**Background**

A specialist maker of laboratory instruments sells through dealers to small hospitals and clinics. There, technicians still stain urine samples, fill counting chambers and rinse them by hand. The maker wants a mobile workstation that does this work and shows the sediment through a camera microscope. The technician still judges the field and can also look through the eyepieces. Volume is 200 a year.

**Goals**

- Take 20 open tubes, 16 x 100 mm, and stain, mix, load and wash without help.
- Fill a 76 x 26 mm counting chamber, 0.1 mm deep, within 30 s. Also accept 0.25 ml of centrifuged sediment.
- Carry its own computer, 19 inch monitor, keyboard and A4 printer (392 x 240 x 104 mm).
- Let a dealer's technician replace any pump or valve from behind with hand tools.
- Cost under EUR 7,000 to build, with no large tooling bill.

**Constraints**

- Passes a 900 mm doorway end first. At most 1450 mm long, 1450 mm high and 120 kg dry.
- 220 V, 300 W.
- Worktop carries 300 N anywhere, keyboard support 60 N, and the monitor's top edge takes a 50 N push.
- IEC 61010-1, including its stability test: a push of a fifth of the weight at the top.
- Whatever enters the tubes must press with less than 5 N if it meets an obstacle, and must not run with its guard off.
- Diluent and waste are in 5 l cans, 120 x 190 x 240 mm. One full can may leak without liquid leaving the machine or reaching mains parts.
- Urine, stain and cleaner get spilled; surfaces are wiped daily.

The maker has a general metal shop with cutting, forming, machining, welding and finishing. Its regular suppliers cover castings, mouldings, formed and printed plastics, rubber, springs, glass, electronics and standard machine parts.

## Design

**What the brief comes down to**

The tubes weigh little. The hard cases are a push at the top of a 105 kg trolley (estimated), a leaking can beside mains wiring, and a needle that hits something.

**Bringing twenty tubes to one needle**

1. *A turning tray, not a fixed rack.* A 4 x 5 rack is compact, but its needle needs two horizontal axes, each with a motor and rail. Twenty places on a 180 mm circle are 28 mm apart and need one rotation. The needle then only rises and falls, so its wash block can stay fixed on its axis. Two half racks of ten lift out at the front.

2. *Carousel drive.* A 42 mm stepper drives through a 20:100 belt, which gives 50 full steps a place. If all 2 kg (estimated) sat at the 105 mm rim, reaching 72 deg/s in 0.1 s would take 2 x 0.105² x 12.6 = 0.28 N m. The drive is rated at 0.7 N m, and its current is set for a peak of 0.8 N m; at full current the motor's 0.42 N m holding torque would give 2.1 N m after the belt. With only one rack on the tray, about 4 N at 57 mm adds about 5 N to each 6001 bearing, as they are 50 mm apart.

3. *Needle lift.* A belt moves a block on a 9 mm ball rail by 120 mm. The tip goes from inside the wash block to 2 mm above the tube's floor. The rated force of 15 N needs 15 x 6.4 mm = 0.10 N m; the motor's reduced current gives up to 0.16. Block and needle weigh about 1 N, and the rail is rated at 2.55 kN.

4. *A needle that gives way.* A spring holds it down with 1.5 N, rising to 2.3 N after 5 mm. After 1.5 mm a light barrier stops the lift. A dark barrier means stop, so a broken lead also stops it.

**Filling a 0.1 mm gap without carry-over**

5. *Peristaltic pumps.* Only their tubes get wet, and the sample pump can reverse for washing. The sample pump moves 0.059 ml a turn and needs 0.2 N m of its motor's 0.42; the stain pump needs 0.1. Both rotors run on the motor bearings. Drawing 0.5 ml at 0.15 ml/s and 1.3 ml at half that takes 21 s.

6. *Small samples.* The 2 mm below the tip holds 0.08 ml in a round tube, so 0.17 ml of 0.25 ml can be drawn. It travels as a slug between air.

7. *A hand-worked microscope, bought complete.* A motor stage would automate a judgement that the brief leaves to the technician. This choice serves the cost aim.

**Keeping liquid away from mains**

8. *Cans low on the left, mains on the right, a welded splash wall between.* Cans in the tower would save about 0.6 m of suction, only 0.06 bar, but would put up to 9 kg of liquid high up. No mains enters the tower.

9. *Catch it at each level.* A drip pan lies under the tubes and a leak tray under the fluid parts; both drain to the waste can. Kerbs 6 mm high surround the six ways through the desk. The bottle tray holds about 6.5 l to its brim with the other bottles standing in it.

**Standing up to a push**

10. *Rear castors on outriggers.* The centre of mass is estimated 160 mm behind the cabinet's front. With castors under the rear rail and wheels trailing inward, a push of 1030 x 190 / 1247 = 157 N at the tower's top, the highest fixed part, tips it. The test asks for 206 N. Outriggers 85 mm longer raise this to 227 N. Forward, with the drawer fully out, front castors 175 and 145 mm ahead of their rail would leave only about 2%, too little on an estimated centre of mass. They stand 25 mm farther out, which adds 1030 x 25 / 1247 = 21 N, about 10%.

11. *Frame of 38.1 x 1.6 mm square tube.* With half the weight on the longest outrigger and its wheel trailing outward, 515 N x 213 mm gives 42 MPa.

**Bodywork for 200 a year**

12. *Welded cabinet and tower, with walls of 1.21 mm steel.* Tabs locate the cabinet walls in floor and top, which saves jigs. Steel ribs 36 mm deep carry the desk. At the tip of its front lobe, 300 N x 115 mm gives 84 MPa in the rib alone.

13. *Vacuum-formed covers.* Injection tools for a 1.2 m desk would break the tooling limit. Forming asks for 2 to 5 degrees of draft and rounded edges. Skins, collar and hood are ABS; the wet trays are PP.

14. *Monitor on a 6.35 mm aluminium fork.* A 50 N push gives about 56 MPa at its front desk screws.

**Making**

- Frame: tube sawn, drilled and welded; bosses turned.
- Cabinet, tower and brackets: steel laser cut, bent or rolled. Weldments are powder coated, and edges that hands meet are broken by 0.3 mm.
- Deck and lift upright: laser-cut aluminium plate, with small holes drilled and tapped in jigs.
- Axle, hub and turntable: turned. Both bearing seats are one bore, cut in one chucking.
- Tube racks, needle block and wash block: milled PVC.
- Clear ring and rack tops: laser-cut acrylic.
- Hood blocks: printed ABS.
- Bought: castors, slides, steppers, belts, rail, bearings, pumps, valves, fittings, sensors, 24 V supply, computer, monitor, printer, microscope, camera and glass chamber.

**Cables and hoses**

- Moulded plugs pass the desk ways, which have a 44 mm bore.
- The needle's line and sensor lead share a clip on the moving block, then hang in a slack loop.
- The keyboard lead has a loop for 300 mm of drawer travel.
- Bottle inserts lift out on slack lines; only their union rings turn.
- The hood switch cuts the supply to all four motor drives.

**Assembly and service**

1. Weld and coat the frame; fit castors and plinth.
2. Bolt on the welded cabinet; bond desk skin, worktop and kerbs.
3. Fit power panel, computer, bottles, drawer, printer and door.
4. Build carousel, lift and fluid panel on the deck at the bench, then bolt the deck down with six M5 screws.
5. Slide the tower onto its two hooks and fix it with two screws at the rear.
6. Fit collar and ring, seal the joints, lay the lines, close the cover, and fit tray, needle, hood and racks.
7. Set up monitor, microscope and chamber; prime and leak test.

For service, six screws release the tower's rear cover. Pumps, valves and tees are screwed into captive nuts from that side.

**Check against the brief**

- 20 tubes: met, two racks of ten 16.5 mm holes for 16 mm tubes. Staining, mixing and washing: to be tested.
- Fill within 30 s: 21 s calculated; to be tested. Small samples: to be tested, with the pump stroke trimmed on each machine.
- Onboard equipment: met for computer, keyboard (440 mm in a 447 mm tray) and printer (392 x 104 mm in a 425 x 321 mm bay). The monitor is specified as 19 inch, but its drawn screen of 384 x 237 mm is only 17.7; a true 19 inch case must be drawn, and length and push recalculated.
- Service from behind: met for pumps and valves.
- Doorway: met; about 832 mm of 900 with a rear wheel at its worst angle.
- Length and height: met, 1293 and 1305 mm of 1450 each.
- Mass: 105 kg estimated; to be weighed.
- 220 V: met; 230 V units allow 10% less, 207 V. 300 W: to be measured. Computer, monitor, printer and lamp take 158 W, valves and waste pump 32 W with all on; motors, fan and supply losses come on top.
- Worktop: 84 MPa calculated at the lobe; to be tested. The lobe's left corner, about 130 mm to the side of its rib, must still be worked out.
- Keyboard drawer: the slides have margin, with 60 N plus about 3 kg against 25 kg; tray and hangers are to be tested at full extension.
- Monitor push: 56 MPa calculated; to be tested.
- Stability: to be tested. The weakest case is backward, where the estimated 227 N is 10% above the test's 206 N. Forward with the drawer fully out, the estimate leaves about 12%. Full cans and an open rear door cut the backward margin to about 7%, so the centre of mass must be measured, and the rear outriggers lengthened if it lies farther back.
- Obstacle force: 2.3 N if the lift stops within the remaining 3.5 mm; to be tested.
- Guard: met; the hood switch stops the drives.
- Leaking can: to be tested. In a tray 72 mm deep, 5 l would stay only about 1 mm below the brim, and only on a level floor. The tray is 92 mm deep: by calculation about 20 mm of free wall over half its 478 mm diagonal allows a slope of 1 in 12 in any direction, though the cans have to be lifted higher to come out. Rolling makes the liquid slosh, so a trolley with a leak must not be rolled; the tray still needs a float switch to report one.
- Spills and daily wiping: coatings and seals to be tested.
- Rest of IEC 61010-1: to be tested.
- Cost: not costed; parts, shop hours and seven forming moulds must be added up against the EUR 7,000 and the tooling aim. The hand-worked microscope, formed covers and tabbed sheet metal serve it.

Open weak spots: the front of the tray turns within reach, at up to 9 N on a tube; a risk assessment to IEC 61010-1 must decide whether it needs a guard. The carousel has no encoder, so its Hall sensor must confirm the place before each needle stroke. Its bearings rely on the turntable's skirt and the drip pan's inner wall against splashes; sealed 6001-2RS, of the same size, should replace the open ones.

design.py (build123d, millimetres) builds the pieces and their assembly, and ends with product, the parts list, where each made piece names the folder of its shop programs. Its other words: bodies: what moves as one, the first standing still; joins: how the copies of a body hold; joints: a tree, each at 0 in the pose drawn; stops: copies that meet at the end of a range; couples: gears, screws, belts and cables; springs: their two ends; cables: drawn only; order: each copy with the way it comes from, and how far; show: about six seconds of the product at work; in_place: wound, tied or threaded where it sits; carries: the load of its use; yearly: how many are made in a year; spec: the ratings, loads, sizes and flows of such a product; aside: pushed off its place meanwhile; drives: what moves each axis; tools: tool points with their payload; unit: two parts of one bought reducer or screw; tolerances: datums, sizes and fits that matter, by piece. Part 1 of 6:

FILE: design.py
"""Trolley urine sediment analyser: a 20-place carousel, a needle lift and two pumps feed a counting chamber on a camera microscope."""
import math

from build123d import *


# Stock. Sheet, plate and tube are the nearest inch sizes
SKIN_T, BRACKET_T, PLATE_T, FLOOR_T, DECK_T = 1.21, 1.52, 1.9, 2.66, 6.35
BEND_R, SEAM_GAP = 1.5, 0.3
EDGE_BREAK = 0.3  # a dressed panel has this chamfer on the cut edges that a hand meets; undressed, it is the blank
PITCH = {3: 0.5, 4: 0.7, 5: 0.8, 6: 1, 6.35: 25.4 / 28, 10: 1.5, 12: 1.75}
CLEAR = {3: 3.4, 4: 4.5, 5: 5.5, 6: 6.6}
COUNTERSINK = {3: 6.9, 4: 9.2, 5: 11.4}
CLINCH_HOLE, STANDOFF_HOLE = 5.4, 4.2
PORT_D, PORT_CORE, PORT_DEPTH, PORT_THREAD = 6.35, 5.5, 7, 5.5  # flat-bottomed 1/4-28 UNF port for a flangeless fitting
LINE_D, LINE_BORE = 1.6, 0.8

# Strokes of the sample pump, in ml. The line holds 0.40 from the needle's tip to the bypass tee, and up to 0.43 from there to the chamber's middle
PUMP_TURN, AIR_STROKE, MIX_STROKE, BYPASS_STROKE, CHANNEL_STROKE = 0.059, 0.5, 0.35, 0.5, 1.3
SLUG_STROKE = 0.92  # the whole fill for a centrifuged sample of 0.25 ml

# Plan of the trolley: x from the desk's left end, y back from the cabinet's front
WIDTH, REAR, LEDGE, FLOOR_Z = 1210, 410, 15, 182
NOSE_X, NOSE_Y, FLARE = 278, -122, 10  # axis of column and carousel; the flanks open by FLARE degrees
BAND_R, COLUMN_R, COLLAR_R = 155, 145, 148
PLINTH_LOBE, DESK_LOBE = (1005, 1040, -190), (1000, 1022, -115)  # right lobe: x at its root, x and y at its front

# Base frame of square tube under the plinth
TUBE, TUBE_WALL, FRAME_TOP = 38.1, 1.6, 174.5
RAIL_X, RAIL_Y = (25, 1185), (35, 382)
TIE_X = (256, 700, 1112)
RAIL_BOSS_X = (90, 420, 1115)
FRAME_BOSSES = [(x, y) for y in RAIL_Y for x in RAIL_BOSS_X]
FRAME_BOSS = (16, FLOOR_Z - FLOOR_T - FRAME_TOP, 10, 12, 6)  # head diameter and height, spigot diameter and length, thread
TAPE, TAPE_X = (240, 25, 1), (255, 600, 930)  # the plinth grows more than the frame
BOSS_PLAY, BOSS_ROOM, OVERHANG, LOBE_OVERHANG, VENT_D = 0.5, 25, 30, 35, 5
LONG_REACH, SHORT_REACH, LOBE_REACH, REAR_CASTOR_X = 200, 85, 170, (135, 1075)  # from a rail's middle to the castor on its outrigger
REAR_LOBE = (60, 45, 507)  # the plinth over each rear outrigger: half width at its root and at its tip, and y there
CASTORS = [(TIE_X[0], RAIL_Y[0] - LONG_REACH, 208), (TIE_X[2], RAIL_Y[0] - LOBE_REACH, 70), *[(x, RAIL_Y[1] + SHORT_REACH, trail) for x, trail in zip(REAR_CASTOR_X, (20, 160))]]  # x, y and the way each trails
CASTOR_H, CASTOR_TRAIL, WHEEL_D, WHEEL_W, WHEEL_GAP, TYRE = 130, 32, 100, 20, 32, 7
PEDAL_PIVOT, PEDAL_REACH, PEDAL_SWING = (60, -62), 100, 15  # the front castors have brakes
CASTOR_BOSS, CASTOR_THREAD, CASTOR_CORE = (28, FRAME_TOP - TUBE - CASTOR_H, 19, 38, 12), 28, 10.2

# Formed skins and worktop
SKIN_WALL, SKIN_DRAFT, SKIN_EDGE, PLINTH_H, DESK_H = 3.4, 3, 6, 50, 46
DESK_TOP, WORKTOP_T, WORKTOP_INSET = 756, 3, 4
GLUE_LINE, GLUE_INSET = 1, 9  # elastic adhesive under the skin and under the worktop
TOP_Z = DESK_TOP - WORKTOP_T - SKIN_WALL - 2 * GLUE_LINE

# Cabinet: heights above its floor
CABINET_X, CABINET_D, CABINET_R, WALL_H = (14, 1190), 395, 10, TOP_Z - PLATE_T - FLOOR_Z
TAB, TAB_PLAY, TAB_Y, RETURN = (20, 1.5), 0.4, (150, 330), 15  # tabs locate the walls in floor and top, and return flanges meet at the column's seams
COLUMN_HALF, COLUMN_BLEND = 190, 20
PARTITION_X = 472  # splash wall
BAY_X, BAY_H, BAY_R = (627, 1052), 321, 30
SLOT_X, SLOT_Z = (603, 1080), (421, 477)
SWITCH_AT, SWITCH_CUT = (510, 482), (22.2, 30.2)
DUCT_Y, DUCT_Z, DUCT_SIZE, DUCT_ROWS = (107, 347), 442, 130, 96
DUCT_SCREWS = [(y, side * DUCT_ROWS / 2) for y in DUCT_Y for side in (-1, 1)]
PARTITION_HOLE, PRINTER_WAY = (300, 500), (880, 355)  # in the splash wall, and in the printer bay's roof
DOOR_X, SERVICE_X, OPENING_Z, LAP = (50, 462), (645, 1035), (28, 488), 10  # rear openings
HINGE_X, HINGE_Z, DOOR_SWING, BUMPER_AT = CABINET_X[0] - 5.2, (88, 428), 270, (380, 258)  # the door folds round the corner
LOCK_AT, CAM_SLOT = (PARTITION_X - 27, 258), ((377.5, 381.5), (-26, 10))  # the cam swings up into a slot in the splash wall
SERVICE_SCREWS = [(sum(SERVICE_X) / 2 + x, z) for x in (-150, 150) for z in (OPENING_Z[0] - LAP, OPENING_Z[1] + LAP)]
RIB_H, RIB_L, RIB_X, LOBE_RIB = 36, CABINET_D - 2 * SKIN_T - 0.4, (700, 930), (1150, -100)  # under the cabinet's top
COMPUTER, COMPUTER_X = (95, 300, 330), 548
PORT_SCREWS = [(x, z) for x in (-60, 60) for z in (25, 305)]
POWER_X, POWER_Z, POWER_OPENING = 1119, 270, (106, 460)
POWER_SCREWS = [(x, z) for x in (-40, 40) for z in (-240, 240)]
INLET_Z, SUPPLY_Z, STRIP_Z, FAN_Z, EARTH_AT = -200, -70, 76, 182, (35, -200)  # on the power panel
INLET_SCREWS = [(x, INLET_Z) for x in (-20, 20)]
SUPPLY_SCREWS = [(x, SUPPLY_Z + z) for x in (-38.5, 38.5) for z in (-58.5, 58.5)]
STRIP_SCREWS = [(0, STRIP_Z + z) for z in (-45, 45)]
FAN_SCREWS = [(x, FAN_Z + z) for x in (-35.75, 35.75) for z in (-35.75, 35.75)]
BACK_EARTHS, DOOR_EARTH, SERVICE_EARTH = [(POWER_X + 20, 14), (POWER_X - 24, 14), (32, 440), (628, 400)], (85, 440), (690, 400)
BOTTLE_TRAY_AT, BOTTLE_TRAY_WALL = (250, 195), 2.6
BOTTLE_TRAY = (380, 290, 92 + BOTTLE_TRAY_WALL)  # it takes all of a leaking can, on a slope too
CAN_X, CLEANER_AT, STAIN_AT, CAP_SLACK = (132, 262), (376, 260), (376, 130), 180

# Keyboard drawer
DRAWER_X, DRAWER_OUT, DRAWER_TRAVEL = sum(SLOT_X) / 2, 190, 300
SLIDE_L, SLIDE_T, SLIDE_Y, SLIDE_Z = 300, 12.7, 3, 446
SLIDE_FIXED_HOLES, SLIDE_MOVING_HOLES = (37, 165, 261), (35, 150, 265)
HANGER_HALF, HANGER_DROP, HANGER_FLANGE = 237.5, 150, 18
CLIP_AT = (125, -50)  # cable clip on a hanger: behind its middle, below the cabinet's top
DRAWER_FLOOR, DRAWER_SIDE = -17, 36  # floor below the slides' middle
DRAWER_FRONT, DRAWER_FRONT_Z, DRAWER_FRONT_R, DRAWER_FRONT_EDGE = (484, 67, 15), -3, 8, 3
FRONT_SCREW_X, FRONT_SCREW_Z, FRONT_PILOT = (-190, 0, 190), 8, (2.6, 11)
DRAWER_MAGNETS = [(x, -27.5) for x in (-150, 150)]  # they hold the shut drawer to the steel below its slot
KEYBOARD, KEY_PITCH, KEYBOARD_LEAD_Z = (440, 140), 19.05, 3

# Tower: x from the nose's axis, heights above its foot
DECK_Z = 763
TOWER_Z = DECK_Z - DECK_T
TOWER_X, TOWER_D, TOWER_H, TOWER_R, TOWER_FLANGE = (-276, 200), 321, 490, 11.5, 30
LEAN, LEAN_ANGLE, LEAN_R = 60, 18, 950
LEAN_CORNER = TOWER_H - LEAN / math.tan(math.radians(LEAN_ANGLE))
LEAN_START = LEAN_CORNER - LEAN_R * math.tan(math.radians(LEAN_ANGLE / 2))
TOWER_SEAM, ROOF_Y = 455, 57
SEAM_STRIP_Y, SEAM_STRIP_W = (65, 310), 24
CHEEK_FOOT, SEAL_W = 2 * BEND_R + SKIN_T, 6  # the cheeks start above the bends of the walls' feet; the width of the sealant under these
FRAME_HALF, GAP_HALF, WINDOW_HALF, WINDOW_TOP, NICHE_Y = 180, 168, 120, 432, 36
COLLAR_H, COLLAR_WALL, COLLAR_DRAFT, COLLAR_EDGE, COLLAR_WING = 152, 3, 2, 6, 12
WELL_R = 108  # the tray lifts out through the well, and its edge drips inside the pan's rim
SILL = DESK_TOP + COLLAR_H - TOWER_Z
RING_R, RING_T = 126, 3
HOOD, HOOD_Z, HOOD_SIDE, HOOD_BOW, HOOD_WALL, HOOD_DRAFT, HOOD_EDGE = (352, 251), 208, 20, 75, 3, 3, 6
HOOD_BLOCK, HOOD_BLOCK_X, HOOD_BLOCK_RISE = (36, 18, 14), (148, 138), 10  # the upper pair is closer, so the hood goes on one way only
HOOD_PIN, HOOD_PIN_X, HOOD_MAGNET, HOOD_MAGNET_X = (5, 5), 12, (10, 3), -10
HOOD_SEATS = [(side * x, z) for side in (-1, 1) for x, z in zip(HOOD_BLOCK_X, (HOOD_Z + HOOD_WALL + HOOD_BLOCK_RISE, HOOD_Z + HOOD[1] - HOOD_WALL - HOOD_BLOCK_RISE))]
HOOD_SWITCH_AT, HOOD_SWITCH_HOLES = HOOD_SEATS[1], (28, 43)
LAMP_X, LAMP_W, LAMP_ANGLES = -242, 28, (8, 16.6)
CHAMBER_PORTS = [(110, 288), (126, 288)]
TOWER_EARTH, COVER_EARTH = (280, 90), (-190, 150)
TOWER_HOOKS, TOWER_SCREWS = ([(TOWER_X[0] + 19, y), (TOWER_X[1] - 19, y)] for y in (90, 270))  # keyholes in front, screws at the rear opening
HOOK_NECK, HOOK_HEAD, HOOK_PLAY, HOOK_SLIDE = (6, 1.8), (13, 2.5), 2, 12
COVER_SCREWS = [(x, z) for x in (TOWER_X[0] + 15, TOWER_X[1] - 15) for z in (40, 235, 430)]

# What stands on the desk, and the ways through it
SCOPE_AT, MONITOR_AT, PAD_AT, PRINTER_AT, USB_AT = (693, 115), (1087, 300), (1108, 35), (846, 55), (28, 729)
MONITOR, MONITOR_RISE, MONITOR_NECK = (412, 272), 49, (90, 70, (4, 40), 130)  # the neck: width below and above, front and back, height
MONITOR_LEADS, MONITOR_SOCKETS, MONITOR_HEEL = (0, 67), (25, 160), 94  # the leads run down behind the neck, through the forked foot
MONITOR_SCREWS, NECK_SCREWS = [(x, y) for x in (-35, 35) for y in (48, 85)], [(x, y) for x in (-33, 33) for y in (12, 32)]
DECK_SCREWS = [(-148, 140), (148, 140), (-148, 300), (148, 300), (-60, -104), (60, -104)]  # from the carousel's axis
DRAIN_AT, DRAIN_D, DRAIN_WAY, GASKET = (95, 0), 10.2, 20, (0.5, 0.4)  # its gasket, free and squeezed
LEAK_TRAY, LEAK_WALL, LEAK_TRAY_Y, LEAK_DRAIN, LEAK_SCREWS = (300, 86, 16), 1.9, 360, 24, [(-100, 0), (100, 0)]  # under the fluid panel; its drain lies behind its middle
DESK_BOSS, BOSS_MOAT = (16, TOWER_Z - TOP_Z, 10, 4, 5), 20  # the desk's hole round each boss is filled with sealant
DESK_BOSSES = [(NOSE_X + x, NOSE_Y + y) for x, y in DECK_SCREWS] + [(NOSE_X + x, y) for x, y in TOWER_SCREWS] + [(MONITOR_AT[0] + x, MONITOR_AT[1] + y) for x, y in MONITOR_SCREWS]
DESK_HOOKS = [(NOSE_X + x, y) for x, y in TOWER_HOOKS]
DESK_WAYS = [  # tubes, tower leads, microscope, monitor, and the drains of drip pan and leak tray
    (215, 293), (400, 293), (668, 345), (MONITOR_AT[0] + MONITOR_LEADS[0], MONITOR_AT[1] + MONITOR_LEADS[1]), (NOSE_X + DRAIN_AT[0], NOSE_Y + DRAIN_AT[1]), (NOSE_X, 272)]
WAY_D, WAY_ROOM, GROMMET_HOLE, REAR_WAY = 48, 52, 20, (COMPUTER_X, 380)
PLUG_HOLE = 50  # its grommet, of 42 bore, and the upstands pass an IEC 60320 plug (31 x 23) or a VGA hood (34 x 16) beside the other cords
UPSTAND_D, UPSTAND_BORE, UPSTAND_H = WAY_ROOM - 2 * GLUE_LINE, 44, 6  # a kerb round each way through the desk keeps spills out of the cabinet
USB_HOLE, USB_WAY = 22.5, 25  # for the socket's barrel in the skin, and for its plug in the wall

# Carousel: heights above the deck, about its own axis; below the tray
PLACES, TUBE_CIRCLE, SAMPLE_TUBE, TUBE_HOLE = 20, 90, (16, 100), 16.5
DECK_HALF, DECK_Y, DECK_NOSE = 168, (124, 367), 128
SUPPORT_D, SUPPORT_FLANGE, SUPPORT_BOSS, SUPPORT_H, SUPPORT_CIRCLE = 69, 5, 20, 15, 28
BEARING_ID, BEARING_OD, BEARING_W, BEARING_Z = 12, 28, 8, (23, 73)
BEARING_SEAT = BEARING_OD - 0.02  # 28 N7
AXLE_COLLAR, AXLE_THREAD, AXLE_CAP_T, TOMMY_HOLE = 16, 14, 4, 4
END_THREAD, HUB_THREAD, PIN_D, PIN_SEAT = 11, 9, 4, 3.97
HUB_D, HUB_Z, HUB_LIP, HUB_CIRCLE = 44, (22.5, 88), 23, 18.5
TABLE_D, TABLE_TOP, SKIRT_D, SKIRT_Z, SPIGOT_D, SPIGOT_H, REGISTER, PIN_R = 84, 94, 77, 79, 28, 12, 2, 34
SPIGOT_LAND, SPIGOT_TIP = 1.5, 20  # a cone above a short land: the tray cannot wedge on it
TRAY_STUD, STUD_SEAT, KNOB_THREAD, THREAD_SPARE = (6, 50), 12, 14, 1.5  # the knob is a nut on a stud in the turntable, and clamps the tray
PAN_R, PAN_Z, PAN_H, PAN_WALL, PAN_DRAFT, PAN_EDGE = (28, 112), 72, 11.5, 1.8, 5, 4
PAN_SLOPE, SUMP_R, SUMP_DEPTH, SUMP_DRAFT = 3, 11.5, 1.8, 30  # the floor falls to a sump, and the drain's mouth lies below the floor
PAN_SCREWS = [(-54, -36), (-54, 36)]
BRIDGE_HALF, BRIDGE_Y, BRIDGE_FOOT = 74, (-52, 100), 22
BRIDGE_SCREWS = [(x, y) for x in (-88, 88) for y in (-36, 36)]
TRAY_R, TRAY_Z, HOME_R = 105, (82, 100), 60
TRAY_HUB_D, TRAY_HUB_H, TRAY_CIRCLE, TRAY_TOP_T, KNOB = 56, 33, 21, 5, (60, 20)
RACK_R, RACK_Z, RACK_T, RACK_POST, RACK_GAP = 72, 90, 12, 25, 0.5  # two half racks of ten tubes; each lifts out at the front, clear of the hood
RACK_FOOT_R, RACK_FOOT_HOLE, RACK_FOOT_LEAD = 98, 5.8, 8
SEAT_DEPTH, SEAT_CONE, SEAT_HOLE = 6, 12.5, 4  # a 90 degree cone centres round and conical tubes
TUBE_Z = RACK_Z + RACK_T - SEAT_DEPTH - SEAT_CONE / 2 + SAMPLE_TUBE[0] / 2 * (math.sqrt(2) - 1)
TRAY_MAGNET, BLOCK_MAGNET, POTTING = (10, 5), (6, 3), (0.2, 0.4)  # room for the resin: across and above
POST_D, POST_L, POST_CIRCLE = 9.525, 142, 119.5
BELT_PITCH, BELT_W, BELT_BACK, BELT_LAND = 2, 6, 0.376, 0.254
SMALL_TEETH, BIG_TEETH, BELT_Z, BELT_SPAN = 20, 100, 18, 137.64  # the span of a 400 belt
PULLEY_BOSS, PULLEY_REGISTER = 50, HUB_D + 0.06  # the big pulley's boss is bored 44 E7, and centres it on the hub
MOTOR, MOTOR_L, MOTOR_HOLES, MOTOR_PILOT = 42.3, 40, 31, 22
MOTOR_Z, MOTOR_BRACKET = 38, (32, 20, 26)  # half span, foot, half depth
MOTOR_FEET = [(x, BELT_SPAN + y) for x in (-44, 44) for y in (-13, 13)]
HALL_PITCH = 19

# Needle lift: x from the needles, y above the deck, z forward from the upright
UPRIGHT_Y, UPRIGHT_X, UPRIGHT_H = 62, (-28, 80), 464
FOOT, FOOT_HOLES = 63.5, [(x, y) for x in (-10, 62) for y in (24, 50)]
GUIDE_X, GUIDE_Y, GUIDE_PITCH, GUIDE_H, CARRIAGE_HOLES = 22, 306, 20, 10, (15, 16)
GUIDE_HOLES = [GUIDE_Y - 90 + GUIDE_PITCH * k for k in range(10)]
LIFT_TRAVEL, BUFFER_D = 120, 18  # the buffers stand 1 beyond the ends of the travel
BLOCK_Y = GUIDE_Y + LIFT_TRAVEL / 2
SMALL_R = SMALL_TEETH * BELT_PITCH / (2 * math.pi)
RUN_X, RUN_Z, IDLER_Y, LIFT_SPAN = 44, 13.5, 196, 240  # the span of a 520 belt
PULLEY_X = RUN_X + SMALL_R
BLOCK_H, BLOCK_ARM, BLOCK_PAD, BLOCK_LUG, CLAMP_HOLES = 26, (-10, 6), 7.5, 9, 6
NEEDLE_Z = UPRIGHT_Y - NOSE_Y - TUBE_CIRCLE
NEEDLE_D, NEEDLE_WALL, NEEDLE_TOP, NEEDLE_L = 1.6, 0.4, 25, 175  # its blunt tip stops 2 above the tube's floor, and parks inside the wash block
NEEDLE_COLLAR, NEEDLE_HEAD, E_GROOVE = (5, 22, 1.7), (9, 5), (4, 0.75)  # the groove takes a DIN 6799 clip
NEEDLE_GIVE, BLOCK_NOSE, SPRING_POCKET = 5, (14, 10), (7, 6)  # the nose's thickness, and its length behind the needle
SPRING_D, SPRING_WIRE, SPRING_COILS, SPRING_FREE, SPRING_FITTED = 6.5, 0.4, 6, 20, SPRING_POCKET[1] + NEEDLE_GIVE  # 1.5 N as fitted, 2.3 N when the needle has given way
CRASH_TRIP = 1.5  # the give at which the collar's head breaks the crash sensor's beam
FORK_T, FORK_HOLES, LEAD_CLIP_AT, LEAD_CLIP = 9, (11, 19), (-2, 52), (4, 10, 15)  # the clip's bore, and its screw and end from there
WASH_Y, WASH_H, WASH_HALF, WASH_FOOT, WASH_TIP = 208, 22, 10, 10, NEEDLE_Z + 15
WASH_WELL, WASH_GUIDE, WASH_HOLES = (2.5, 17), 2, [(-21, 5.5), (-21, 16.5)]
RINSE_PORT, SUCTION_PORT, STAIN_PORT = (6, 1), (15, 2), (11, 1)  # height in the wash block, and bore
STAIN_Z, STAIN_NEEDLE_L, STAIN_NEEDLE_OUT = NEEDLE_Z + 4.5, 14, 5
TIE_POSTS = [(-15, 290), (-15, 430)]

# Fluid panel, seen from behind: y above the deck
PANEL_Y, PANEL_H, PANEL_FOOT, PANEL_SIDE = UPRIGHT_Y + DECK_T + POST_L + BRACKET_T, 445, 26, 20
PANEL_SCREWS, PANEL_NOTCH = [(-158, 16), (158, 16)], (LEAK_TRAY[0] + 2, 25)  # it stands astride the leak tray
PUMPS, PUMP_HOLES, PUMP_FLANGE = [(-60, 55), (60, 55)], 56, 8
PINCH_VALVES, PINCH_COIL = [(48 * k - 134, 230) for k in range(4)], 24
THREE_WAY_VALVES = BYPASS_VALVE, WASTE_VALVE, SUPPLY_VALVE, RINSE_VALVE = (-12, 145), (0, 99), (60, 145), (-68, 145)
PRESSURE_AT, TEES, WASTE_PUMP_AT = (-124, 145), [(-110, 192), (-14, 192), (50, 192)], (126, 150)
EARS, EAR_T, EAR_HOLES = 44, 3, 37  # the flange of each valve, tee, sensor and waste pump
PANEL_WAYS = [(70, 250), (-125, 365), (125, 365), (-65, 280), (120, 230)]
BOARD, BOARD_AT, BOARD_T, BOARD_RISE = (170, 110), (0, 360), 1.6, 8
BOARD_HOLES = [(x, y) for x in (-80, 0, 80) for y in (-50, 50)]
XH_PITCH, PH_PITCH = 2.5, 2  # JST XH for the 24 V coils, JST PH for the float switches: neither plug mates with the other's header
PLUGS = {  # keyed headers on the control board
    **dict(zip(("sample pump", "lift motor", "carousel motor", "stain pump"), [(x, 46) for x in (-50, -18, 18, 50)])),
    **dict(zip(("hood switch", "24 V", "serial", "level"), [(-76, y) for y in (32, 12, -14, -30)])),
    **dict(zip(("lamps", "lift top", "lift bottom", "tray place", "tray home"), [(76, y) for y in (28, 8, -5, -18, -31)])),
    **dict(zip(("diluent level", "waste level", "crash"), [(x, -19) for x in (-32, -20, -7)])),
    **{f"valve {k + 1}": (x, -46) for k, x in enumerate((-62, -50, -38, -26, -14, 14, 26, 38))},
    "waste pump": (50, -46),
    "pressure": (61, -46),
}

# Microscope: about its optical axis, heights above the desk
STAGE_TOP, FOCUS_AT, FOCUS_LEAD, NOSEPIECE_TILT, NOSEPIECE_APEX, OBJECTIVE_REACH = 194, (115, 72), 42, 18, 315, 71
EYEPIECE_AT, EYEPIECE_ANGLE, EYEPIECE_SPAN = (-62, 338), 35, 60
FINE_LEAD, FOCUS_STOP_AT, FOCUS_LUGS = 0.2, (-43, 75), ((122, 130), (140, 148))  # the lugs of the upper stop on bracket and stand
STAGE_KNOBS, STAGE_LEAD, DIMMER_AT = (58, 50), 30, (62, 140, 22)
HOLDER, HOLDER_FLOOR, HOLDER_END, HOLDER_Y, LIGHT_HOLE = (132, 47, 4.3), 2, 12, -17, 20  # its ends lie below the chamber's top
CHAMBER_BASE, CHANNEL_DEPTH, COVER_GLASS = 2.9, 0.1, 0.17  # the grid on its base lies in the parfocal plane; the objectives are corrected for this cover (ISO 8255)
CHAMBER, CHANNEL_Y, CHANNEL_X, STUB_L, STUB_Z = (76, 26, CHAMBER_BASE + CHANNEL_DEPTH + COVER_GLASS), 5, 34, 7, 1.6  # it lies CHANNEL_Y back, with its first channel on the optical axis
TUBE_CLAMP, TUBE_CLAMP_HOLES, TUBE_GROOVE = (10, 27), 20, 1.45  # the clamp squeezes the lines by 0.15
HOLDER_SCREWS, TUBE_CLAMPS = ([(side * (HOLDER[0] - HOLDER_END) / 2, y) for side in (-1, 1)] for y in (24, CHANNEL_Y))

# Where a piece's own z axis points
DOWN, FRONT, BACK, LEFT, RIGHT = Rot(180, 0, 0), Rot(90, 0, 0), Rot(-90, 0, 180), Rot(0, -90, 0), Rot(0, 90, 0)
AXIS = [(0, 0)]


# Features that many pieces share

def outline(corners, inset=0):
    """A closed outline through corners (x, y, radius)."""
    with BuildSketch() as shape:
        with BuildLine():
            FilletPolyline([c[:2] for c in corners], radius=[c[2] for c in corners], close=True)
        make_face()
        if inset:
            offset(amount=-inset)
    face = shape.face()
    return Sketch([face if face.normal_at().Z > 0 else -face])


def oblong(length, width, radius):
    return [(x * length / 2, y * width / 2, radius) for x, y in ((-1, -1), (1, -1), (1, 1), (-1, 1))]


def section(path, t):
    """The section of a bent sheet. path is one of its faces, (x, y) or (x, y, inside radius); the metal lies to its left."""
    points = [Vector(p[0], p[1]) for p in path]
    lefts = [Vector(0, 0, 1).cross(b - a).normalized() for a, b in zip(points, points[1:])]
    far = [p + (a + b) * t / (1 + a.dot(b)) for p, a, b in zip(points, lefts[:1] + lefts, lefts + lefts[-1:])]
    bends = [(p[2] if len(p) > 2 else BEND_R, a.cross(b).Z > 0) for p, a, b in zip(path[1:-1], lefts, lefts[1:])]
    with BuildSketch() as shape:
        with BuildLine():
            FilletPolyline(points, radius=[r + t * left for r, left in bends])
            FilletPolyline(far, radius=[r + t * (not left) for r, left in bends])
            Line(points[0], far[0])
            Line(points[-1], far[-1])
        make_face()
    return shape.sketch


def prism(shape, axis, start, end, mode=Mode.ADD):
    """Extrudes a sketch along an axis; its x and y are (y, z) for "x", (x, z) for "y" and (x, y) for "z"."""
    plane, way = {"x": (Plane.YZ.offset(start), (1, 0, 0)), "y": (Plane.XZ.offset(-start), (0, 1, 0)), "z": (Plane.XY.offset(start), (0, 0, 1))}[axis]
    extrude(plane * shape, amount=end - start, dir=way, mode=mode)


def block(x, y, z, mode=Mode.ADD):
    with Locations((sum(x) / 2, sum(y) / 2, sum(z) / 2)):
        Box(abs(x[1] - x[0]), abs(y[1] - y[0]), abs(z[1] - z[0]), mode=mode)


def rods(d, axis, spots, start, end, mode=Mode.ADD):
    """Round bars along an axis, at spots given as for prism."""
    turn, place = {"x": ((0, 90, 0), lambda u, v, w: (w, u, v)), "y": ((90, 0, 0), lambda u, v, w: (u, w, v)), "z": ((0, 0, 0), lambda u, v, w: (u, v, w))}[axis]
    with Locations(*[place(u, v, (start + end) / 2) for u, v in spots]):
        Cylinder(d / 2, abs(end - start), rotation=turn, mode=mode)


def holes(d, axis, spots, start, end):
    rods(d, axis, spots, start, end, Mode.SUBTRACT)


def tapped(d, axis, spots, mouth, depth):
    """Blind threads; depth is signed along the axis, and the core hole goes three pitches further."""
    holes(d, axis, spots, mouth, mouth + depth)
    holes(d - PITCH[d], axis, spots, mouth, mouth + depth + math.copysign(3 * PITCH[d], depth))


def coned(d, spots, face, inward):
    """90 degree cones along z, d across at a face; inward is the sign of their way."""
    with Locations(*[Pos(x, y, face) * Rot(180 * (inward < 0), 0, 0) for x, y in spots]):
        Cone(d / 2, 0, d / 2, align=(Align.CENTER, Align.CENTER, Align.MIN), mode=Mode.SUBTRACT)


def countersunk(d, spots, face, depth):
    """Holes along z for countersunk screws; depth is signed."""
    holes(CLEAR[d], "z", spots, face, face + depth)
    coned(COUNTERSINK[d], spots, face, depth)


def tube_ports(places):
    """1/4-28 ports; each place lies on a port's floor, with z toward its mouth."""
    with Locations(*places):
        holes(PORT_CORE, "z", AXIS, 0, PORT_DEPTH)
        holes(PORT_D, "z", AXIS, PORT_DEPTH - PORT_THREAD, PORT_DEPTH)


def slots(length, width, spots, angle=0):
    with BuildSketch() as shape:
        with Locations(*spots):
            SlotOverall(length, width, rotation=angle)
    return shape.sketch


def edges_at(panel, axis, level):
    """The edges that lie in the plane across an axis at that level."""
    return panel.edges().filter_by(lambda e: all(abs((e @ t).dot(axis.direction) - level) < 0.01 for t in (0, 0.5, 1)))


def break_edges(panel, outward):
    """A flat panel's rim on both faces, and its vents and windows on the outer one."""
    inner, *_, outer = panel.faces().sort_by(outward)
    chamfer(outer.edges() + inner.outer_wire().edges(), EDGE_BREAK)


def turned(profile, mode=Mode.ADD):
    """Revolves a half section (r, z) about z."""
    with BuildSketch(Plane.XZ) as half:
        with BuildLine():
            Polyline(profile, close=True)
        make_face()
    revolve(half.sketch, Axis.Z, mode=mode)


def circle_of(count, radius, first=90):
    return [(radius * math.cos(math.radians(first + 360 * k / count)), radius * math.sin(math.radians(first + 360 * k / count))) for k in range(count)]


def square_of(side, x=0, y=0):
    return [(x + u * side / 2, y + v * side / 2) for u in (-1, 1) for v in (-1, 1)]


def pair_of(span, spots, upright=False):
    return [(x, y + s * span / 2) if upright else (x + s * span / 2, y) for x, y in spots for s in (-1, 1)]


def drawn(corners, height, draft, edge, inset=0, below=0):
    """The body of a formed cover, with its draft and its rounded edge; with inset, the room inside it."""
    lean = math.radians(draft)
    with BuildPart() as body:
        extrude(Pos(0, 0, -below) * outline(corners, inset / math.cos(lean) - below * math.tan(lean)), amount=height - inset + below, taper=draft)
        fillet(body.faces().sort_by(Axis.Z)[-1].edges(), edge - inset)
    return body.part


def nose(radius, y, blend, x=NOSE_X, axis_y=NOSE_Y):
    """Three corners of the round nose, left to right, where it leaves a front at y."""
    apex = axis_y - radius / math.sin(math.radians(FLARE))
    half = (y - apex) * math.tan(math.radians(FLARE))
    return [(x - half, y, blend), (x, apex, radius), (x + half, y, blend)]


def band(lobe, rear_lobes=()):
    """The plan of plinth or desk."""
    (root, tip, front), (wide, narrow, back) = lobe, REAR_LOBE
    behind = [corner for x in rear_lobes[::-1] for corner in ((x + wide, REAR, 25), (x + narrow, back, 25), (x - narrow, back, 25), (x - wide, REAR, 25))]
    return [(0, -LEDGE, 12), *nose(BAND_R, -LEDGE, 35), (root, -LEDGE, 40), (tip, front, 45), (WIDTH, front, 45), (WIDTH, REAR, 12), *behind, (0, REAR, 12)]


# Base: a welded tube frame inside a formed skin

def frame_tube(length, boss_holes=(), castor_holes=()):
    """A length of tube along x, its top at z = 0."""
    with BuildPart() as tube:
        prism(Pos(0, -TUBE / 2) * outline(oblong(TUBE, TUBE, 2 * TUBE_WALL)), "x", 0, length)
        prism(Pos(0, -TUBE / 2) * outline(oblong(TUBE, TUBE, 2 * TUBE_WALL), TUBE_WALL), "x", 0, length, Mode.SUBTRACT)
        for x in boss_holes:
            holes(FRAME_BOSS[2] + BOSS_PLAY, "z", [(x, 0)], 0, -TUBE / 2)
        for x in castor_holes:
            holes(CASTOR_BOSS[2] + BOSS_PLAY, "z", [(x, 0)], 0, -TUBE)
    return tube.part


RAIL_L, TIE_L = RAIL_X[1] - RAIL_X[0], RAIL_Y[1] - RAIL_Y[0] - TUBE
OUTRIGGER_Y = RAIL_Y[0] - TUBE / 2
RAIL_HOLES = [x - RAIL_X[0] for x in RAIL_BOSS_X]
OUTRIGGER_REACH = [reach - TUBE / 2 for reach in (LONG_REACH, SHORT_REACH, LOBE_REACH)]


def make_front_rail():
    """It serves as the rear rail too."""
    return frame_tube(RAIL_L, RAIL_HOLES)


def make_cross_tie():
    with BuildPart() as tie:
        add(frame_tube(TIE_L))
        holes(VENT_D, "z", [(TIE_L / 2, 0)], -TUBE, -TUBE / 2)  # vent for welding
    return tie.part


def make_long_outrigger():
    return frame_tube(OUTRIGGER_REACH[0] + OVERHANG, (), OUTRIGGER_REACH[:1])


def make_short_outrigger():
    return frame_tube(OUTRIGGER_REACH[1] + OVERHANG, (), OUTRIGGER_REACH[1:2])


def make_lobe_outrigger():
    """It runs on past its castor, and carries a foot that is set on the plinth's right lobe."""
    return frame_tube(OUTRIGGER_REACH[2] + LOBE_OVERHANG, (), OUTRIGGER_REACH[2:])


def weld_boss(head_d, head_h, spigot_d, spigot_l, thread):
    """A tapped boss that is welded into a hole; its head stands on z = 0."""
    with BuildPart() as boss:
        turned([(thread / 2, head_h), (head_d / 2 - 0.5, head_h), (head_d / 2, head_h - 0.5), (head_d / 2, 0), (spigot_d / 2, 0), (spigot_d / 2, 0.5 - spigot_l), (spigot_d / 2 - 0.5, -spigot_l), (thread / 2, -spigot_l)])
    return boss.part


def make_castor_boss():
    head_h, thread = CASTOR_BOSS[1], CASTOR_BOSS[4]
    with BuildPart() as boss:
        add(weld_boss(*CASTOR_BOSS[:4], CASTOR_CORE))
        holes(thread, "z", [(0, 0)], head_h, head_h - CASTOR_THREAD)
    return boss.part


def make_frame_boss():
    return weld_boss(*FRAME_BOSS)


def make_desk_boss():
    return weld_boss(*DESK_BOSS)


def make_tower_hook():
    """A desk boss with a mushroom head, for a keyhole in the tower's foot."""
    boss_d, seat, spigot_d, spigot_l, _ = DESK_BOSS
    neck, head, under = HOOK_NECK[0] / 2, HOOK_HEAD[0] / 2, seat + HOOK_NECK[1]
    top = under + HOOK_HEAD[1]
    with BuildPart() as hook:
        turned([(0, -spigot_l), (spigot_d / 2 - 0.5, -spigot_l), (spigot_d / 2, 0.5 - spigot_l), (spigot_d / 2, 0), (boss_d / 2, 0), (boss_d / 2, seat),
                (neck, seat), (neck, under), (head, under), (head, top - 1), (head - 1, top), (0, top)])
    return hook.part


def make_plinth():
    with BuildPart() as skin:
        add(drawn(band(PLINTH_LOBE, REAR_CASTOR_X), PLINTH_H, SKIN_DRAFT, SKIN_EDGE))
        add(drawn(band(PLINTH_LOBE, REAR_CASTOR_X), PLINTH_H, SKIN_DRAFT, SKIN_EDGE, SKIN_WALL), mode=Mode.SUBTRACT)
        holes(BOSS_ROOM, "z", FRAME_BOSSES, PLINTH_H / 2, PLINTH_H)
    return skin.part


def make_desk_skin():
    with BuildPart() as skin:
        add(drawn(band(DESK_LOBE), DESK_H, SKIN_DRAFT, SKIN_EDGE))
        add(drawn(band(DESK_LOBE), DESK_H, SKIN_DRAFT, SKIN_EDGE, SKIN_WALL), mode=Mode.SUBTRACT)
        for x, y, d in DESK_HOLES:
            holes(d, "z", [(x, y)], DESK_H / 2, DESK_H)
        holes(USB_HOLE, "x", [(USB_AT[0], USB_AT[1] - DESK_SKIN_Z)], WIDTH - 10, WIDTH)
    return skin.part


DESK_SKIN_Z = TOP_Z + GLUE_LINE + SKIN_WALL - DESK_H
DESK_HOLES = [(x, y, BOSS_MOAT) for x, y in DESK_BOSSES + DESK_HOOKS] + [(x, y, WAY_ROOM) for x, y in DESK_WAYS]


def desk_layer(inset, thickness):
    with BuildPart() as layer:
        prism(outline(band(DESK_LOBE), inset), "z", 0, thickness)
        for x, y, d in DESK_HOLES:
            holes(d, "z", [(x, y)], 0, thickness)
    return layer.part


def make_worktop():
    return desk_layer(WORKTOP_INSET, WORKTOP_T)


UPSTAND_SPIGOT = 4


def make_cable_upstand():
    """Bedded in sealant on the cabinet's top, at z = 0, and in the worktop's hole."""
    bore, spigot, r = UPSTAND_BORE / 2, WAY_D / 2 - 0.2, UPSTAND_D / 2
    low, top = -UPSTAND_SPIGOT, DESK_TOP - TOP_Z + UPSTAND_H
    with BuildPart() as upstand:
        turned([(bore + 0.5, low), (spigot - 0.5, low), (spigot, low + 0.5), (spigot, 0), (r, 0), (r, top - 0.5), (r - 0.5, top), (bore + 1, top), (bore, top - 1), (bore, low + 0.5)])
    return upstand.part


def make_monitor_foot():
    """It takes the place of the monitor's own base. Its two prongs are screwed to four desk bosses behind the neck"""
    width, front, (x, y) = MONITOR_NECK[0], MONITOR_NECK[2][0], MONITOR_LEADS
    with BuildPart() as foot:
        prism(between((-width / 2, width / 2), (front, MONITOR_HEEL), 6), "z", 0, DECK_T)
        prism(slots(2 * WAY_ROOM, WAY_ROOM, [(x, y + WAY_ROOM / 2)], 90), "z", 0, DECK_T, Mode.SUBTRACT)
        holes(CLEAR[6], "z", MONITOR_SCREWS, 0, DECK_T)
        countersunk(4, NECK_SCREWS, 0, DECK_T)
    return foot.part


# Cabinet: one weldment. Its panels stand on z = 0, the top of its floor

FLANK_Y = -80
FLANK_X = nose(COLUMN_R - SKIN_T / 2, FLANK_Y, 0, 0)[2][0]
TABS = {  # x, y and direction of each wall's tabs
    "front": [(x, SKIN_T / 2, 0) for x in (560, 1110)] + [(CABINET_X[1] - SKIN_T / 2, y, 90) for y in TAB_Y],
    "left": [(55, SKIN_T / 2, 0)] + [(CABINET_X[0] + SKIN_T / 2, y, 90) for y in TAB_Y],
    "column": [(NOSE_X + side * FLANK_X, FLANK_Y, 90 - side * FLARE) for side in (-1, 1)],
    "back": [(x, CABINET_D - SKIN_T / 2, 0) for x in (150, 700, 1030)],
    "partition": [(PARTITION_X + SKIN_T / 2, y, 90) for y in TAB_Y],
}
WALL_TABS = [tab for wall in TABS.values() for tab in wall]
LINER_TABS = [(x, y, 90) for x in (BAY_X[0] - SKIN_T / 2, BAY_X[1] + SKIN_T / 2) for y in TAB_Y]


def tabs(places, origin=0, levels=(-TAB[1], WALL_H)):
    """Tabs below and above a wall whose own x starts at origin."""
    with Locations(*[Pos(x - origin, y, z) * Rot(0, 0, turn) for x, y, turn in places for z in levels]):
        Box(TAB[0], SKIN_T, TAB[1], align=(Align.CENTER, Align.CENTER, Align.MIN))


def tab_slots(places):
    with Locations(*[Pos(x, y) * Rot(0, 0, turn) for x, y, turn in places]):
        Box(TAB[0] + 2 * TAB_PLAY, SKIN_T + 2 * TAB_PLAY, 2 * FLOOR_T, mode=Mode.SUBTRACT)


def floor_plan():
    (left, right), corner = CABINET_X, CABINET_R + SKIN_T
    return outline([(left, 0, corner), *nose(COLUMN_R, 0, COLUMN_BLEND), (right, 0, corner), (right, CABINET_D, 1), (left, CABINET_D, 1)])


def make_cabinet_floor(dressed=True):
    with BuildPart() as floor:
        prism(floor_plan(), "z", -FLOOR_T, 0)
        if dressed:
            break_edges(floor, Axis.Z)
        holes(CLEAR[6] + 1.4, "z", FRAME_BOSSES, -FLOOR_T, 0)
        tab_slots(WALL_TABS + LINER_TABS)
    return floor.part


def make_cabinet_top():
    with BuildPart() as top:
        prism(outline(band(DESK_LOBE), 8), "z", -PLATE_T, 0)
        holes(DESK_BOSS[2] + 0.2, "z", DESK_BOSSES + DESK_HOOKS, -PLATE_T, 0)
        holes(WAY_D, "z", DESK_WAYS, -PLATE_T, 0)
        tab_slots(WALL_TABS)
    return top.part


def make_desk_rib():
    with BuildPart() as rib:
        block((0, PLATE_T), (0, RIB_L), (-RIB_H, 0))
    return rib.part


def bay_opening(grow=0):
    (left, right), r = BAY_X, BAY_R + grow
    return outline([(left - grow, -2 * r, 1), (right + grow, -2 * r, 1), (right + grow, BAY_H + grow, r), (left - grow, BAY_H + grow, r)])


def make_cabinet_front(dressed=True):
    """The front to the right of the column, and the right wall."""
    right = CABINET_X[1]
    with BuildPart() as wall:
        prism(section([(NOSE_X + COLUMN_HALF, RETURN), (NOSE_X + COLUMN_HALF, 0), (right, 0, CABINET_R), (right, CABINET_D)], SKIN_T), "z", 0, WALL_H)
        tabs(TABS["front"])
        prism(bay_opening(), "y", 0, SKIN_T, Mode.SUBTRACT)
        prism(Pos(DRAWER_X, sum(SLOT_Z) / 2) * outline(oblong(SLOT_X[1] - SLOT_X[0], SLOT_Z[1] - SLOT_Z[0], 2)), "y", 0, SKIN_T, Mode.SUBTRACT)
        if dressed:  # round the printer bay and the drawer's slot, and down the rear corner
            mouths = edges_at(wall, Axis.Y, 0).filter_by_position(Axis.X, SLOT_X[0] - 1, SLOT_X[1] + 1).filter_by_position(Axis.Z, 1, SLOT_Z[1] + 1)
            chamfer([*mouths, edges_at(wall, Axis.X, right).sort_by(Axis.Y)[-1]], EDGE_BREAK)
        with Locations((SWITCH_AT[0], 0, SWITCH_AT[1])):
            Box(SWITCH_CUT[0], 4 * SKIN_T, SWITCH_CUT[1], mode=Mode.SUBTRACT)
        holes(CLEAR[4], "x", [(y, DUCT_Z + z) for y, z in DUCT_SCREWS], right - SKIN_T, right)
        holes(USB_WAY, "x", [(USB_AT[0], USB_AT[1] - FLOOR_Z)], right - SKIN_T, right)
        block((LOBE_RIB[0] - SEAM_GAP, LOBE_RIB[0] + PLATE_T + SEAM_GAP), (0, SKIN_T), (WALL_H - RIB_H, WALL_H), Mode.SUBTRACT)  # the lobe's rib passes here
    return wall.part


def make_cabinet_left():
    left = CABINET_X[0]
    with BuildPart() as wall:
        prism(section([(left, CABINET_D), (left, 0, CABINET_R), (NOSE_X - COLUMN_HALF, 0), (NOSE_X - COLUMN_HALF, RETURN)], SKIN_T), "z", 0, WALL_H)
        tabs(TABS["left"])
    return wall.part


def make_column():
    root, tip, other = nose(COLUMN_R, 0, COLUMN_BLEND, 0)
    with BuildPart() as column:
        prism(section([(-COLUMN_HALF, RETURN), (-COLUMN_HALF, 0), root, (*tip[:2], COLUMN_R - SKIN_T), other, (COLUMN_HALF, 0), (COLUMN_HALF, RETURN)], SKIN_T), "z", 0, WALL_H)
        tabs(TABS["column"], NOSE_X)
    return column.part


BACK_NUTS = [(COMPUTER_X - x, z) for x, z in PORT_SCREWS] + [(POWER_X - x, POWER_Z + z) for x, z in POWER_SCREWS] + SERVICE_SCREWS


def between(x, z, radius):
    return Pos(sum(x) / 2, sum(z) / 2) * outline(oblong(x[1] - x[0], z[1] - z[0], radius))


def make_cabinet_back():
    y = (CABINET_D - SKIN_T, CABINET_D)
    with BuildPart() as back:
        block((CABINET_X[0] + SKIN_T, CABINET_X[1] - SKIN_T), y, (0, WALL_H))
        tabs(TABS["back"])
        for x in (DOOR_X, SERVICE_X):
            prism(between(x, OPENING_Z, 5), "y", *y, Mode.SUBTRACT)
        prism(Pos(POWER_X, POWER_Z) * outline(oblong(*POWER_OPENING, 3)), "y", *y, Mode.SUBTRACT)
        prism(Pos(COMPUTER_X, 0) * outline(oblong(COMPUTER[0] + 4, 2 * COMPUTER[2] + 8, 3)), "y", *y, Mode.SUBTRACT)
        holes(CLINCH_HOLE, "y", BACK_NUTS, *y)
        holes(4, "y", BACK_EARTHS, *y)
        holes(PLUG_HOLE, "y", [REAR_WAY], *y)
    return back.part


def make_partition():
    with BuildPart() as wall:
        block((0, SKIN_T), (SKIN_T, CABINET_D - SKIN_T), (0, WALL_H))
        tabs(TABS["partition"], PARTITION_X)
        holes(GROMMET_HOLE, "x", [PARTITION_HOLE], 0, SKIN_T)
        block((0, SKIN_T), CAM_SLOT[0], [LOCK_AT[1] + z for z in CAM_SLOT[1]], Mode.SUBTRACT)
    return wall.part


def make_bay_liner():
    left, right = BAY_X
    with BuildPart() as liner:
        prism(section([(left, 0), (left, BAY_H, BAY_R), (right, BAY_H, BAY_R), (right, 0)], SKIN_T), "y", SKIN_T, CABINET_D - SKIN_T)
        tabs(LINER_TABS, levels=[-TAB[1]])
        holes(PLUG_HOLE, "z", [PRINTER_WAY], BAY_H, BAY_H + SKIN_T)
    return liner.part


HANGER_L = SLIDE_FIXED_HOLES[0] + SLIDE_FIXED_HOLES[2]
HANGER_HOLES = [(side * y, z) for side in (-1, 1) for y, z in [CLIP_AT] + [(y - HANGER_L / 2, SLIDE_Z - WALL_H) for y in SLIDE_FIXED_HOLES[1:]]]


def make_slide_hanger():
    """A channel under the cabinet's top that carries a drawer slide and stiffens the desk; it serves on either side."""
    with BuildPart() as hanger:
        prism(section([(HANGER_FLANGE, 0), (0, 0), (0, -HANGER_DROP), (HANGER_FLANGE, -HANGER_DROP)], BRACKET_T), "y", -HANGER_L / 2, HANGER_L / 2)
        holes(CLINCH_HOLE, "x", HANGER_HOLES, 0, BRACKET_T)
    return hanger.part


def make_cable_duct():
    half = DUCT_SIZE / 2
    with BuildPart() as duct:
        prism(section([(-20, -half), (0, -half), (0, half), (-20, half)], SKIN_T), "y", DUCT_Y[0] - 20, DUCT_Y[1] + 20)
        holes(CLINCH_HOLE, "x", DUCT_SCREWS, -SKIN_T, 0)
    return duct.part


# Rear door, cover and panels

def vents(columns, rows, x, y):
    return slots(50, 4, [(x + 60 * (i - (columns - 1) / 2), y + 12 * k) for i in range(columns) for k in range(rows)])

def make_door(dressed=True):
    """Before the bottles. Its edge lies on the hinges' upper halves, and is relieved where it passes the fixed ones."""
    left = HINGE_X + WELD_ON_HINGE_D / 2
    with BuildPart() as door:
        prism(between((left, DOOR_X[1] + LAP), (OPENING_Z[0] - LAP, OPENING_Z[1] + LAP), 4), "y", 0, PLATE_T)
        for z in HINGE_Z:
            block((left, left + 2), (0, PLATE_T), (z - 27, z + 1), Mode.SUBTRACT)
        prism(vents(3, 4, sum(DOOR_X) / 2, 410), "y", 0, PLATE_T, Mode.SUBTRACT)
        if dressed:
            break_edges(door, Axis.Y)
        with BuildSketch() as seat:  # for a cam lock 19 with flats 16 apart
            with Locations(LOCK_AT):
                Circle(19.2 / 2)
                Rectangle(20, 16.2, mode=Mode.INTERSECT)
        prism(seat.sketch, "y", 0, PLATE_T, Mode.SUBTRACT)
        holes(4, "y", [DOOR_EARTH], 0, PLATE_T)
        holes(4, "y", [BUMPER_AT], 0, PLATE_T)  # under the bumper, for a screw that holds it on the router
    return door.part


def make_service_cover(dressed=True):
    """Behind the printer and the mains wiring, so it takes a tool to open."""
    with BuildPart() as cover:
        prism(between((SERVICE_X[0] - LAP, SERVICE_X[1] + LAP), (OPENING_Z[0] - 2 * LAP, OPENING_Z[1] + 2 * LAP), 4), "y", 0, SKIN_T)
        prism(vents(3, 4, sum(SERVICE_X) / 2, 410), "y", 0, SKIN_T, Mode.SUBTRACT)
        if dressed:
            break_edges(cover, Axis.Y)
        holes(CLEAR[4] + 0.5, "y", SERVICE_SCREWS, 0, SKIN_T)
        holes(4, "y", [SERVICE_EARTH], 0, SKIN_T)
    return cover.part


COMPUTER_SCREWS = [(x, z) for x in (-38, 38) for z in (15, 315)]


def make_port_cover(dressed=True):
    with BuildPart() as cover:
        prism(Pos(0, 172) * outline(oblong(138, 340, 4)), "z", 0, BRACKET_T)
        prism(Pos(0, 165) * outline(oblong(70, 270, 4)), "z", 0, BRACKET_T, Mode.SUBTRACT)
        if dressed:
            break_edges(cover, Axis.Z)
        holes(CLEAR[4], "z", PORT_SCREWS + COMPUTER_SCREWS, 0, BRACKET_T)
    return cover.part


def make_power_panel(dressed=True):
    with BuildPart() as panel:
        prism(outline(oblong(POWER_OPENING[0] + 14, POWER_OPENING[1] + 40, 4)), "z", 0, BRACKET_T)
        for k in range(-4, 5):
            prism(slots(2 * math.sqrt(38 ** 2 - (8 * k) ** 2) - 4, 5, [(0, FAN_Z + 8 * k)]), "z", 0, BRACKET_T, Mode.SUBTRACT)
        if dressed:
            break_edges(panel, Axis.Z)
        block((-13.75, 13.75), (INLET_Z - 16, INLET_Z + 16), (0, BRACKET_T), Mode.SUBTRACT)  # IEC 60320 C14 with fuse
        holes(CLEAR[4], "z", POWER_SCREWS + FAN_SCREWS + STRIP_SCREWS, 0, BRACKET_T)
        holes(CLEAR[3], "z", SUPPLY_SCREWS + INLET_SCREWS, 0, BRACKET_T)
        holes(4, "z", [EARTH_AT], 0, BRACKET_T)
    return panel.part


def make_bottle_tray():
    """Formed bottom up, and turned over in the cabinet."""
    with BuildPart() as tray:
        add(drawn(oblong(*BOTTLE_TRAY[:2], 20), BOTTLE_TRAY[2], SKIN_DRAFT, 6))
        add(drawn(oblong(*BOTTLE_TRAY[:2], 20), BOTTLE_TRAY[2], SKIN_DRAFT, 6, BOTTLE_TRAY_WALL), mode=Mode.SUBTRACT)
    return tray.part


# Keyboard drawer: origin at the front of its tray, level with the slides' middle

DRAWER_HALF = HANGER_HALF - SLIDE_T
DRAWER_NUTS = [SLIDE_Y + y for y in SLIDE_MOVING_HOLES]


def make_drawer_tray(dressed=True):
    w, d, low, high, corner = DRAWER_HALF, SLIDE_L, DRAWER_FLOOR, DRAWER_FLOOR + DRAWER_SIDE, BEND_R + SKIN_T
    with BuildPart() as tray:
        prism(section([(-w, high), (-w, low), (w, low), (w, high)], SKIN_T), "y", corner, d - corner)
        prism(section([(0, high), (0, low), (d, low), (d, high)], SKIN_T), "x", corner - w, w - corner)
        if dressed:  # both edges of each side's rim, and the inner edge of the front's
            rim = edges_at(tray, Axis.Z, high).filter_by(lambda e: e.length > corner)
            chamfer([*rim.filter_by(Axis.Y), rim.filter_by(Axis.X).sort_by(Axis.Y)[1]], EDGE_BREAK)
        holes(CLINCH_HOLE, "x", [(y, 0) for y in DRAWER_NUTS], -w, w)
        holes(4, "y", [(x, FRONT_SCREW_Z) for x in FRONT_SCREW_X], 0, SKIN_T)
        holes(GROMMET_HOLE, "y", [(0, KEYBOARD_LEAD_Z)], d - SKIN_T, d)  # the keyboard's lead
    return tray.part


def make_drawer_front():
    length, height, thick = DRAWER_FRONT
    with BuildPart() as front:
        prism(outline(oblong(length, height, DRAWER_FRONT_R)), "z", 0, thick)
        fillet(front.faces().sort_by(Axis.Z)[-1].edges(), DRAWER_FRONT_EDGE)
        holes(FRONT_PILOT[0], "z", [(x, FRONT_SCREW_Z - DRAWER_FRONT_Z) for x in FRONT_SCREW_X], 0, FRONT_PILOT[1])
        holes(BLOCK_POCKET[0], "z", DRAWER_MAGNETS, 0, BLOCK_MAGNET[1])
    return front.part


# Tower: a second weldment, with a formed hood and collar

def lean_path(top):
    """The cheeks' front face in (y, z), up to a height."""
    return [(0, 0), (0, LEAN_CORNER, LEAN_R - SKIN_T), ((top - LEAN_CORNER) * math.tan(math.radians(LEAN_ANGLE)), top)]


def ahead_of_cheeks():
    """All that lies in front of the cheeks and the roof, in (y, z)."""
    knee = LEAN_CORNER + ROOF_Y / math.tan(math.radians(LEAN_ANGLE))
    with BuildSketch() as shape:
        with BuildLine():
            FilletPolyline((0, -1), (0, LEAN_CORNER), (ROOF_Y, knee), radius=LEAN_R)
            Polyline((ROOF_Y, knee), (ROOF_Y, TOWER_H + 1), (-10, TOWER_H + 1), (-10, -1), (0, -1))
        make_face()
    return shape.sketch


def tower_wall(x, inward, top):
    """A side wall's foot, its rear flange and their holes; inward is +1 on the left."""
    corner, tip = BEND_R + SKIN_T, x + inward * TOWER_FLANGE
    prism(section([(x, top), (x, 0), (tip, 0)][::inward], SKIN_T), "y", 0, TOWER_D - corner)
    prism(section([(tip, TOWER_D), (x, TOWER_D), (x, ROOF_Y)][::inward], SKIN_T), "z", corner, top)
    holes(CLEAR[5] + 1.5, "z", [p for p in TOWER_SCREWS if abs(p[0] - x) < TOWER_FLANGE], 0, SKIN_T)
    hook_x, hook_y = TOWER_HOOKS[inward < 0]
    holes(HOOK_HEAD[0] + HOOK_PLAY, "z", [(hook_x, hook_y + HOOK_SLIDE)], 0, SKIN_T)
    prism(slots(HOOK_SLIDE + HOOK_NECK[0] + HOOK_PLAY, HOOK_NECK[0] + HOOK_PLAY, [(hook_x, hook_y + HOOK_SLIDE / 2)], 90), "z", 0, SKIN_T, Mode.SUBTRACT)
    holes(CLINCH_HOLE, "y", [p for p in COVER_SCREWS if abs(p[0] - x) < TOWER_FLANGE], TOWER_D - SKIN_T, TOWER_D)


def make_tower_shell(dressed=True):
    """Right wall and roof. The left wall is welded on: one deep channel would not leave the brake"""
    left, right = TOWER_X
    with BuildPart() as shell:
        tower_wall(right, -1, TOWER_SEAM)
        prism(section([(right, TOWER_SEAM), (right, TOWER_H, TOWER_R - SKIN_T), (left, TOWER_H, TOWER_R - SKIN_T), (left, TOWER_SEAM)], SKIN_T), "y", 0, TOWER_D - BEND_R - SKIN_T)
        prism(ahead_of_cheeks(), "x", left, right, Mode.SUBTRACT)
        if dressed:  # all along the front, and over the back of the roof
            roof = edges_at(shell, Axis.Z, TOWER_H).filter_by(Axis.X)
            chamfer([*roof, edges_at(shell, Axis.X, right).sort_by(Axis.Y)[0]], EDGE_BREAK)
        holes(8, "x", CHAMBER_PORTS, right - SKIN_T, right)
    return shell.part


def make_tower_left(dressed=True):
    left = TOWER_X[0]
    with BuildPart() as wall:
        tower_wall(left, 1, TOWER_SEAM)
        prism(ahead_of_cheeks(), "x", left, left + TOWER_FLANGE, Mode.SUBTRACT)
        if dressed:  # all along the front
            chamfer(edges_at(wall, Axis.X, left).sort_by(Axis.Y)[0], EDGE_BREAK)
        holes(4, "x", [TOWER_EARTH], left, left + SKIN_T)
    return wall.part


def make_seam_strip():
    """It laps the seam between left wall and roof from inside, lines them up and backs the weld."""
    with BuildPart() as strip:
        block((0, SKIN_T), SEAM_STRIP_Y, (-SEAM_STRIP_W / 2, SEAM_STRIP_W / 2))
    return strip.part


def on_cheek(x, width, angles, out, mode=Mode.ADD):
    """A patch that follows the cheeks' arc, between two angles and two heights over their face."""
    with BuildSketch(Plane.XY.offset(LEAN_START)) as patch:
        with Locations((x, -sum(out) / 2)):
            Rectangle(width, out[1] - out[0])
    axis = Axis((0, LEAN_R, LEAN_START), (-1, 0, 0))
    revolve(patch.sketch.rotate(axis, angles[0]), axis, angles[1] - angles[0], mode=mode)


def cheek(wall_x, frame_x):
    """A rolled strip between a side wall and the hood frame; its upper corner is rounded to the roof's."""
    inward = 1 if frame_x > wall_x else -1
    edge = wall_x + inward * SKIN_T
    with BuildPart() as strip:
        prism(section([(0, CHEEK_FOOT), *lean_path(TOWER_H - SKIN_T)[1:]][::-1], SKIN_T), "x", *sorted((edge, frame_x)))
        corner = strip.edges().filter_by(lambda e: abs(e.length - SKIN_T) < 0.01 and abs(e.center().X - edge) < 0.01).sort_by(Axis.Z)[-1]
        fillet(corner, TOWER_R)
    return strip.part


def make_left_cheek():
    with BuildPart() as strip:
        add(cheek(TOWER_X[0], -FRAME_HALF))
        on_cheek(LAMP_X, 12, (LAMP_ANGLES[0] + 0.4, LAMP_ANGLES[0] + 0.7), (-2 * SKIN_T, 1), Mode.SUBTRACT)  # the lamp strip's tail
    return strip.part


def make_right_cheek():
    return cheek(TOWER_X[1], FRAME_HALF)


def make_hood_frame(dressed=True):
    w, corner, (sx, sz) = FRAME_HALF, BEND_R + SKIN_T, HOOD_SWITCH_AT
    with BuildPart() as frame:
        prism(section([(-w, LEAN + 2), (-w, 0), (w, 0), (w, LEAN + 2)], SKIN_T), "z", SILL, TOWER_H - corner)
        prism(section([(ROOF_Y, TOWER_H), (0, TOWER_H), (0, WINDOW_TOP)], SKIN_T), "x", corner - w, w - corner)
        block((-GAP_HALF, GAP_HALF), (0, SKIN_T), (SILL, HOOD_Z), Mode.SUBTRACT)
        prism(Pos(0, (SILL + WINDOW_TOP) / 2) * outline(oblong(2 * WINDOW_HALF, WINDOW_TOP - SILL, 5)), "y", 0, SKIN_T, Mode.SUBTRACT)
        if dressed:  # both sides of the loading gap, and one flat across each corner where two flanges meet
            chamfer(edges_at(frame, Axis.Y, 0).filter_by(Axis.Z).filter_by(lambda e: abs(abs(e.center().X) - GAP_HALF) < 0.01), EDGE_BREAK)
            with BuildSketch() as flats:
                with Locations((-w, TOWER_H), (w, TOWER_H)):
                    RegularPolygon(corner + EDGE_BREAK, 4)
            prism(flats.sketch, "y", 0, LEAN + 2, Mode.SUBTRACT)
        holes(HOOD_PIN[0] + 0.8, "y", [(x + math.copysign(HOOD_PIN_X, WINDOW_TOP - z), z) for x, z in HOOD_SEATS], 0, SKIN_T)
        holes(5, "y", [HOOD_SWITCH_AT], 0, SKIN_T)
        holes(CLEAR[3], "y", [(sx + x, sz) for x in HOOD_SWITCH_HOLES], 0, SKIN_T)
    return frame.part
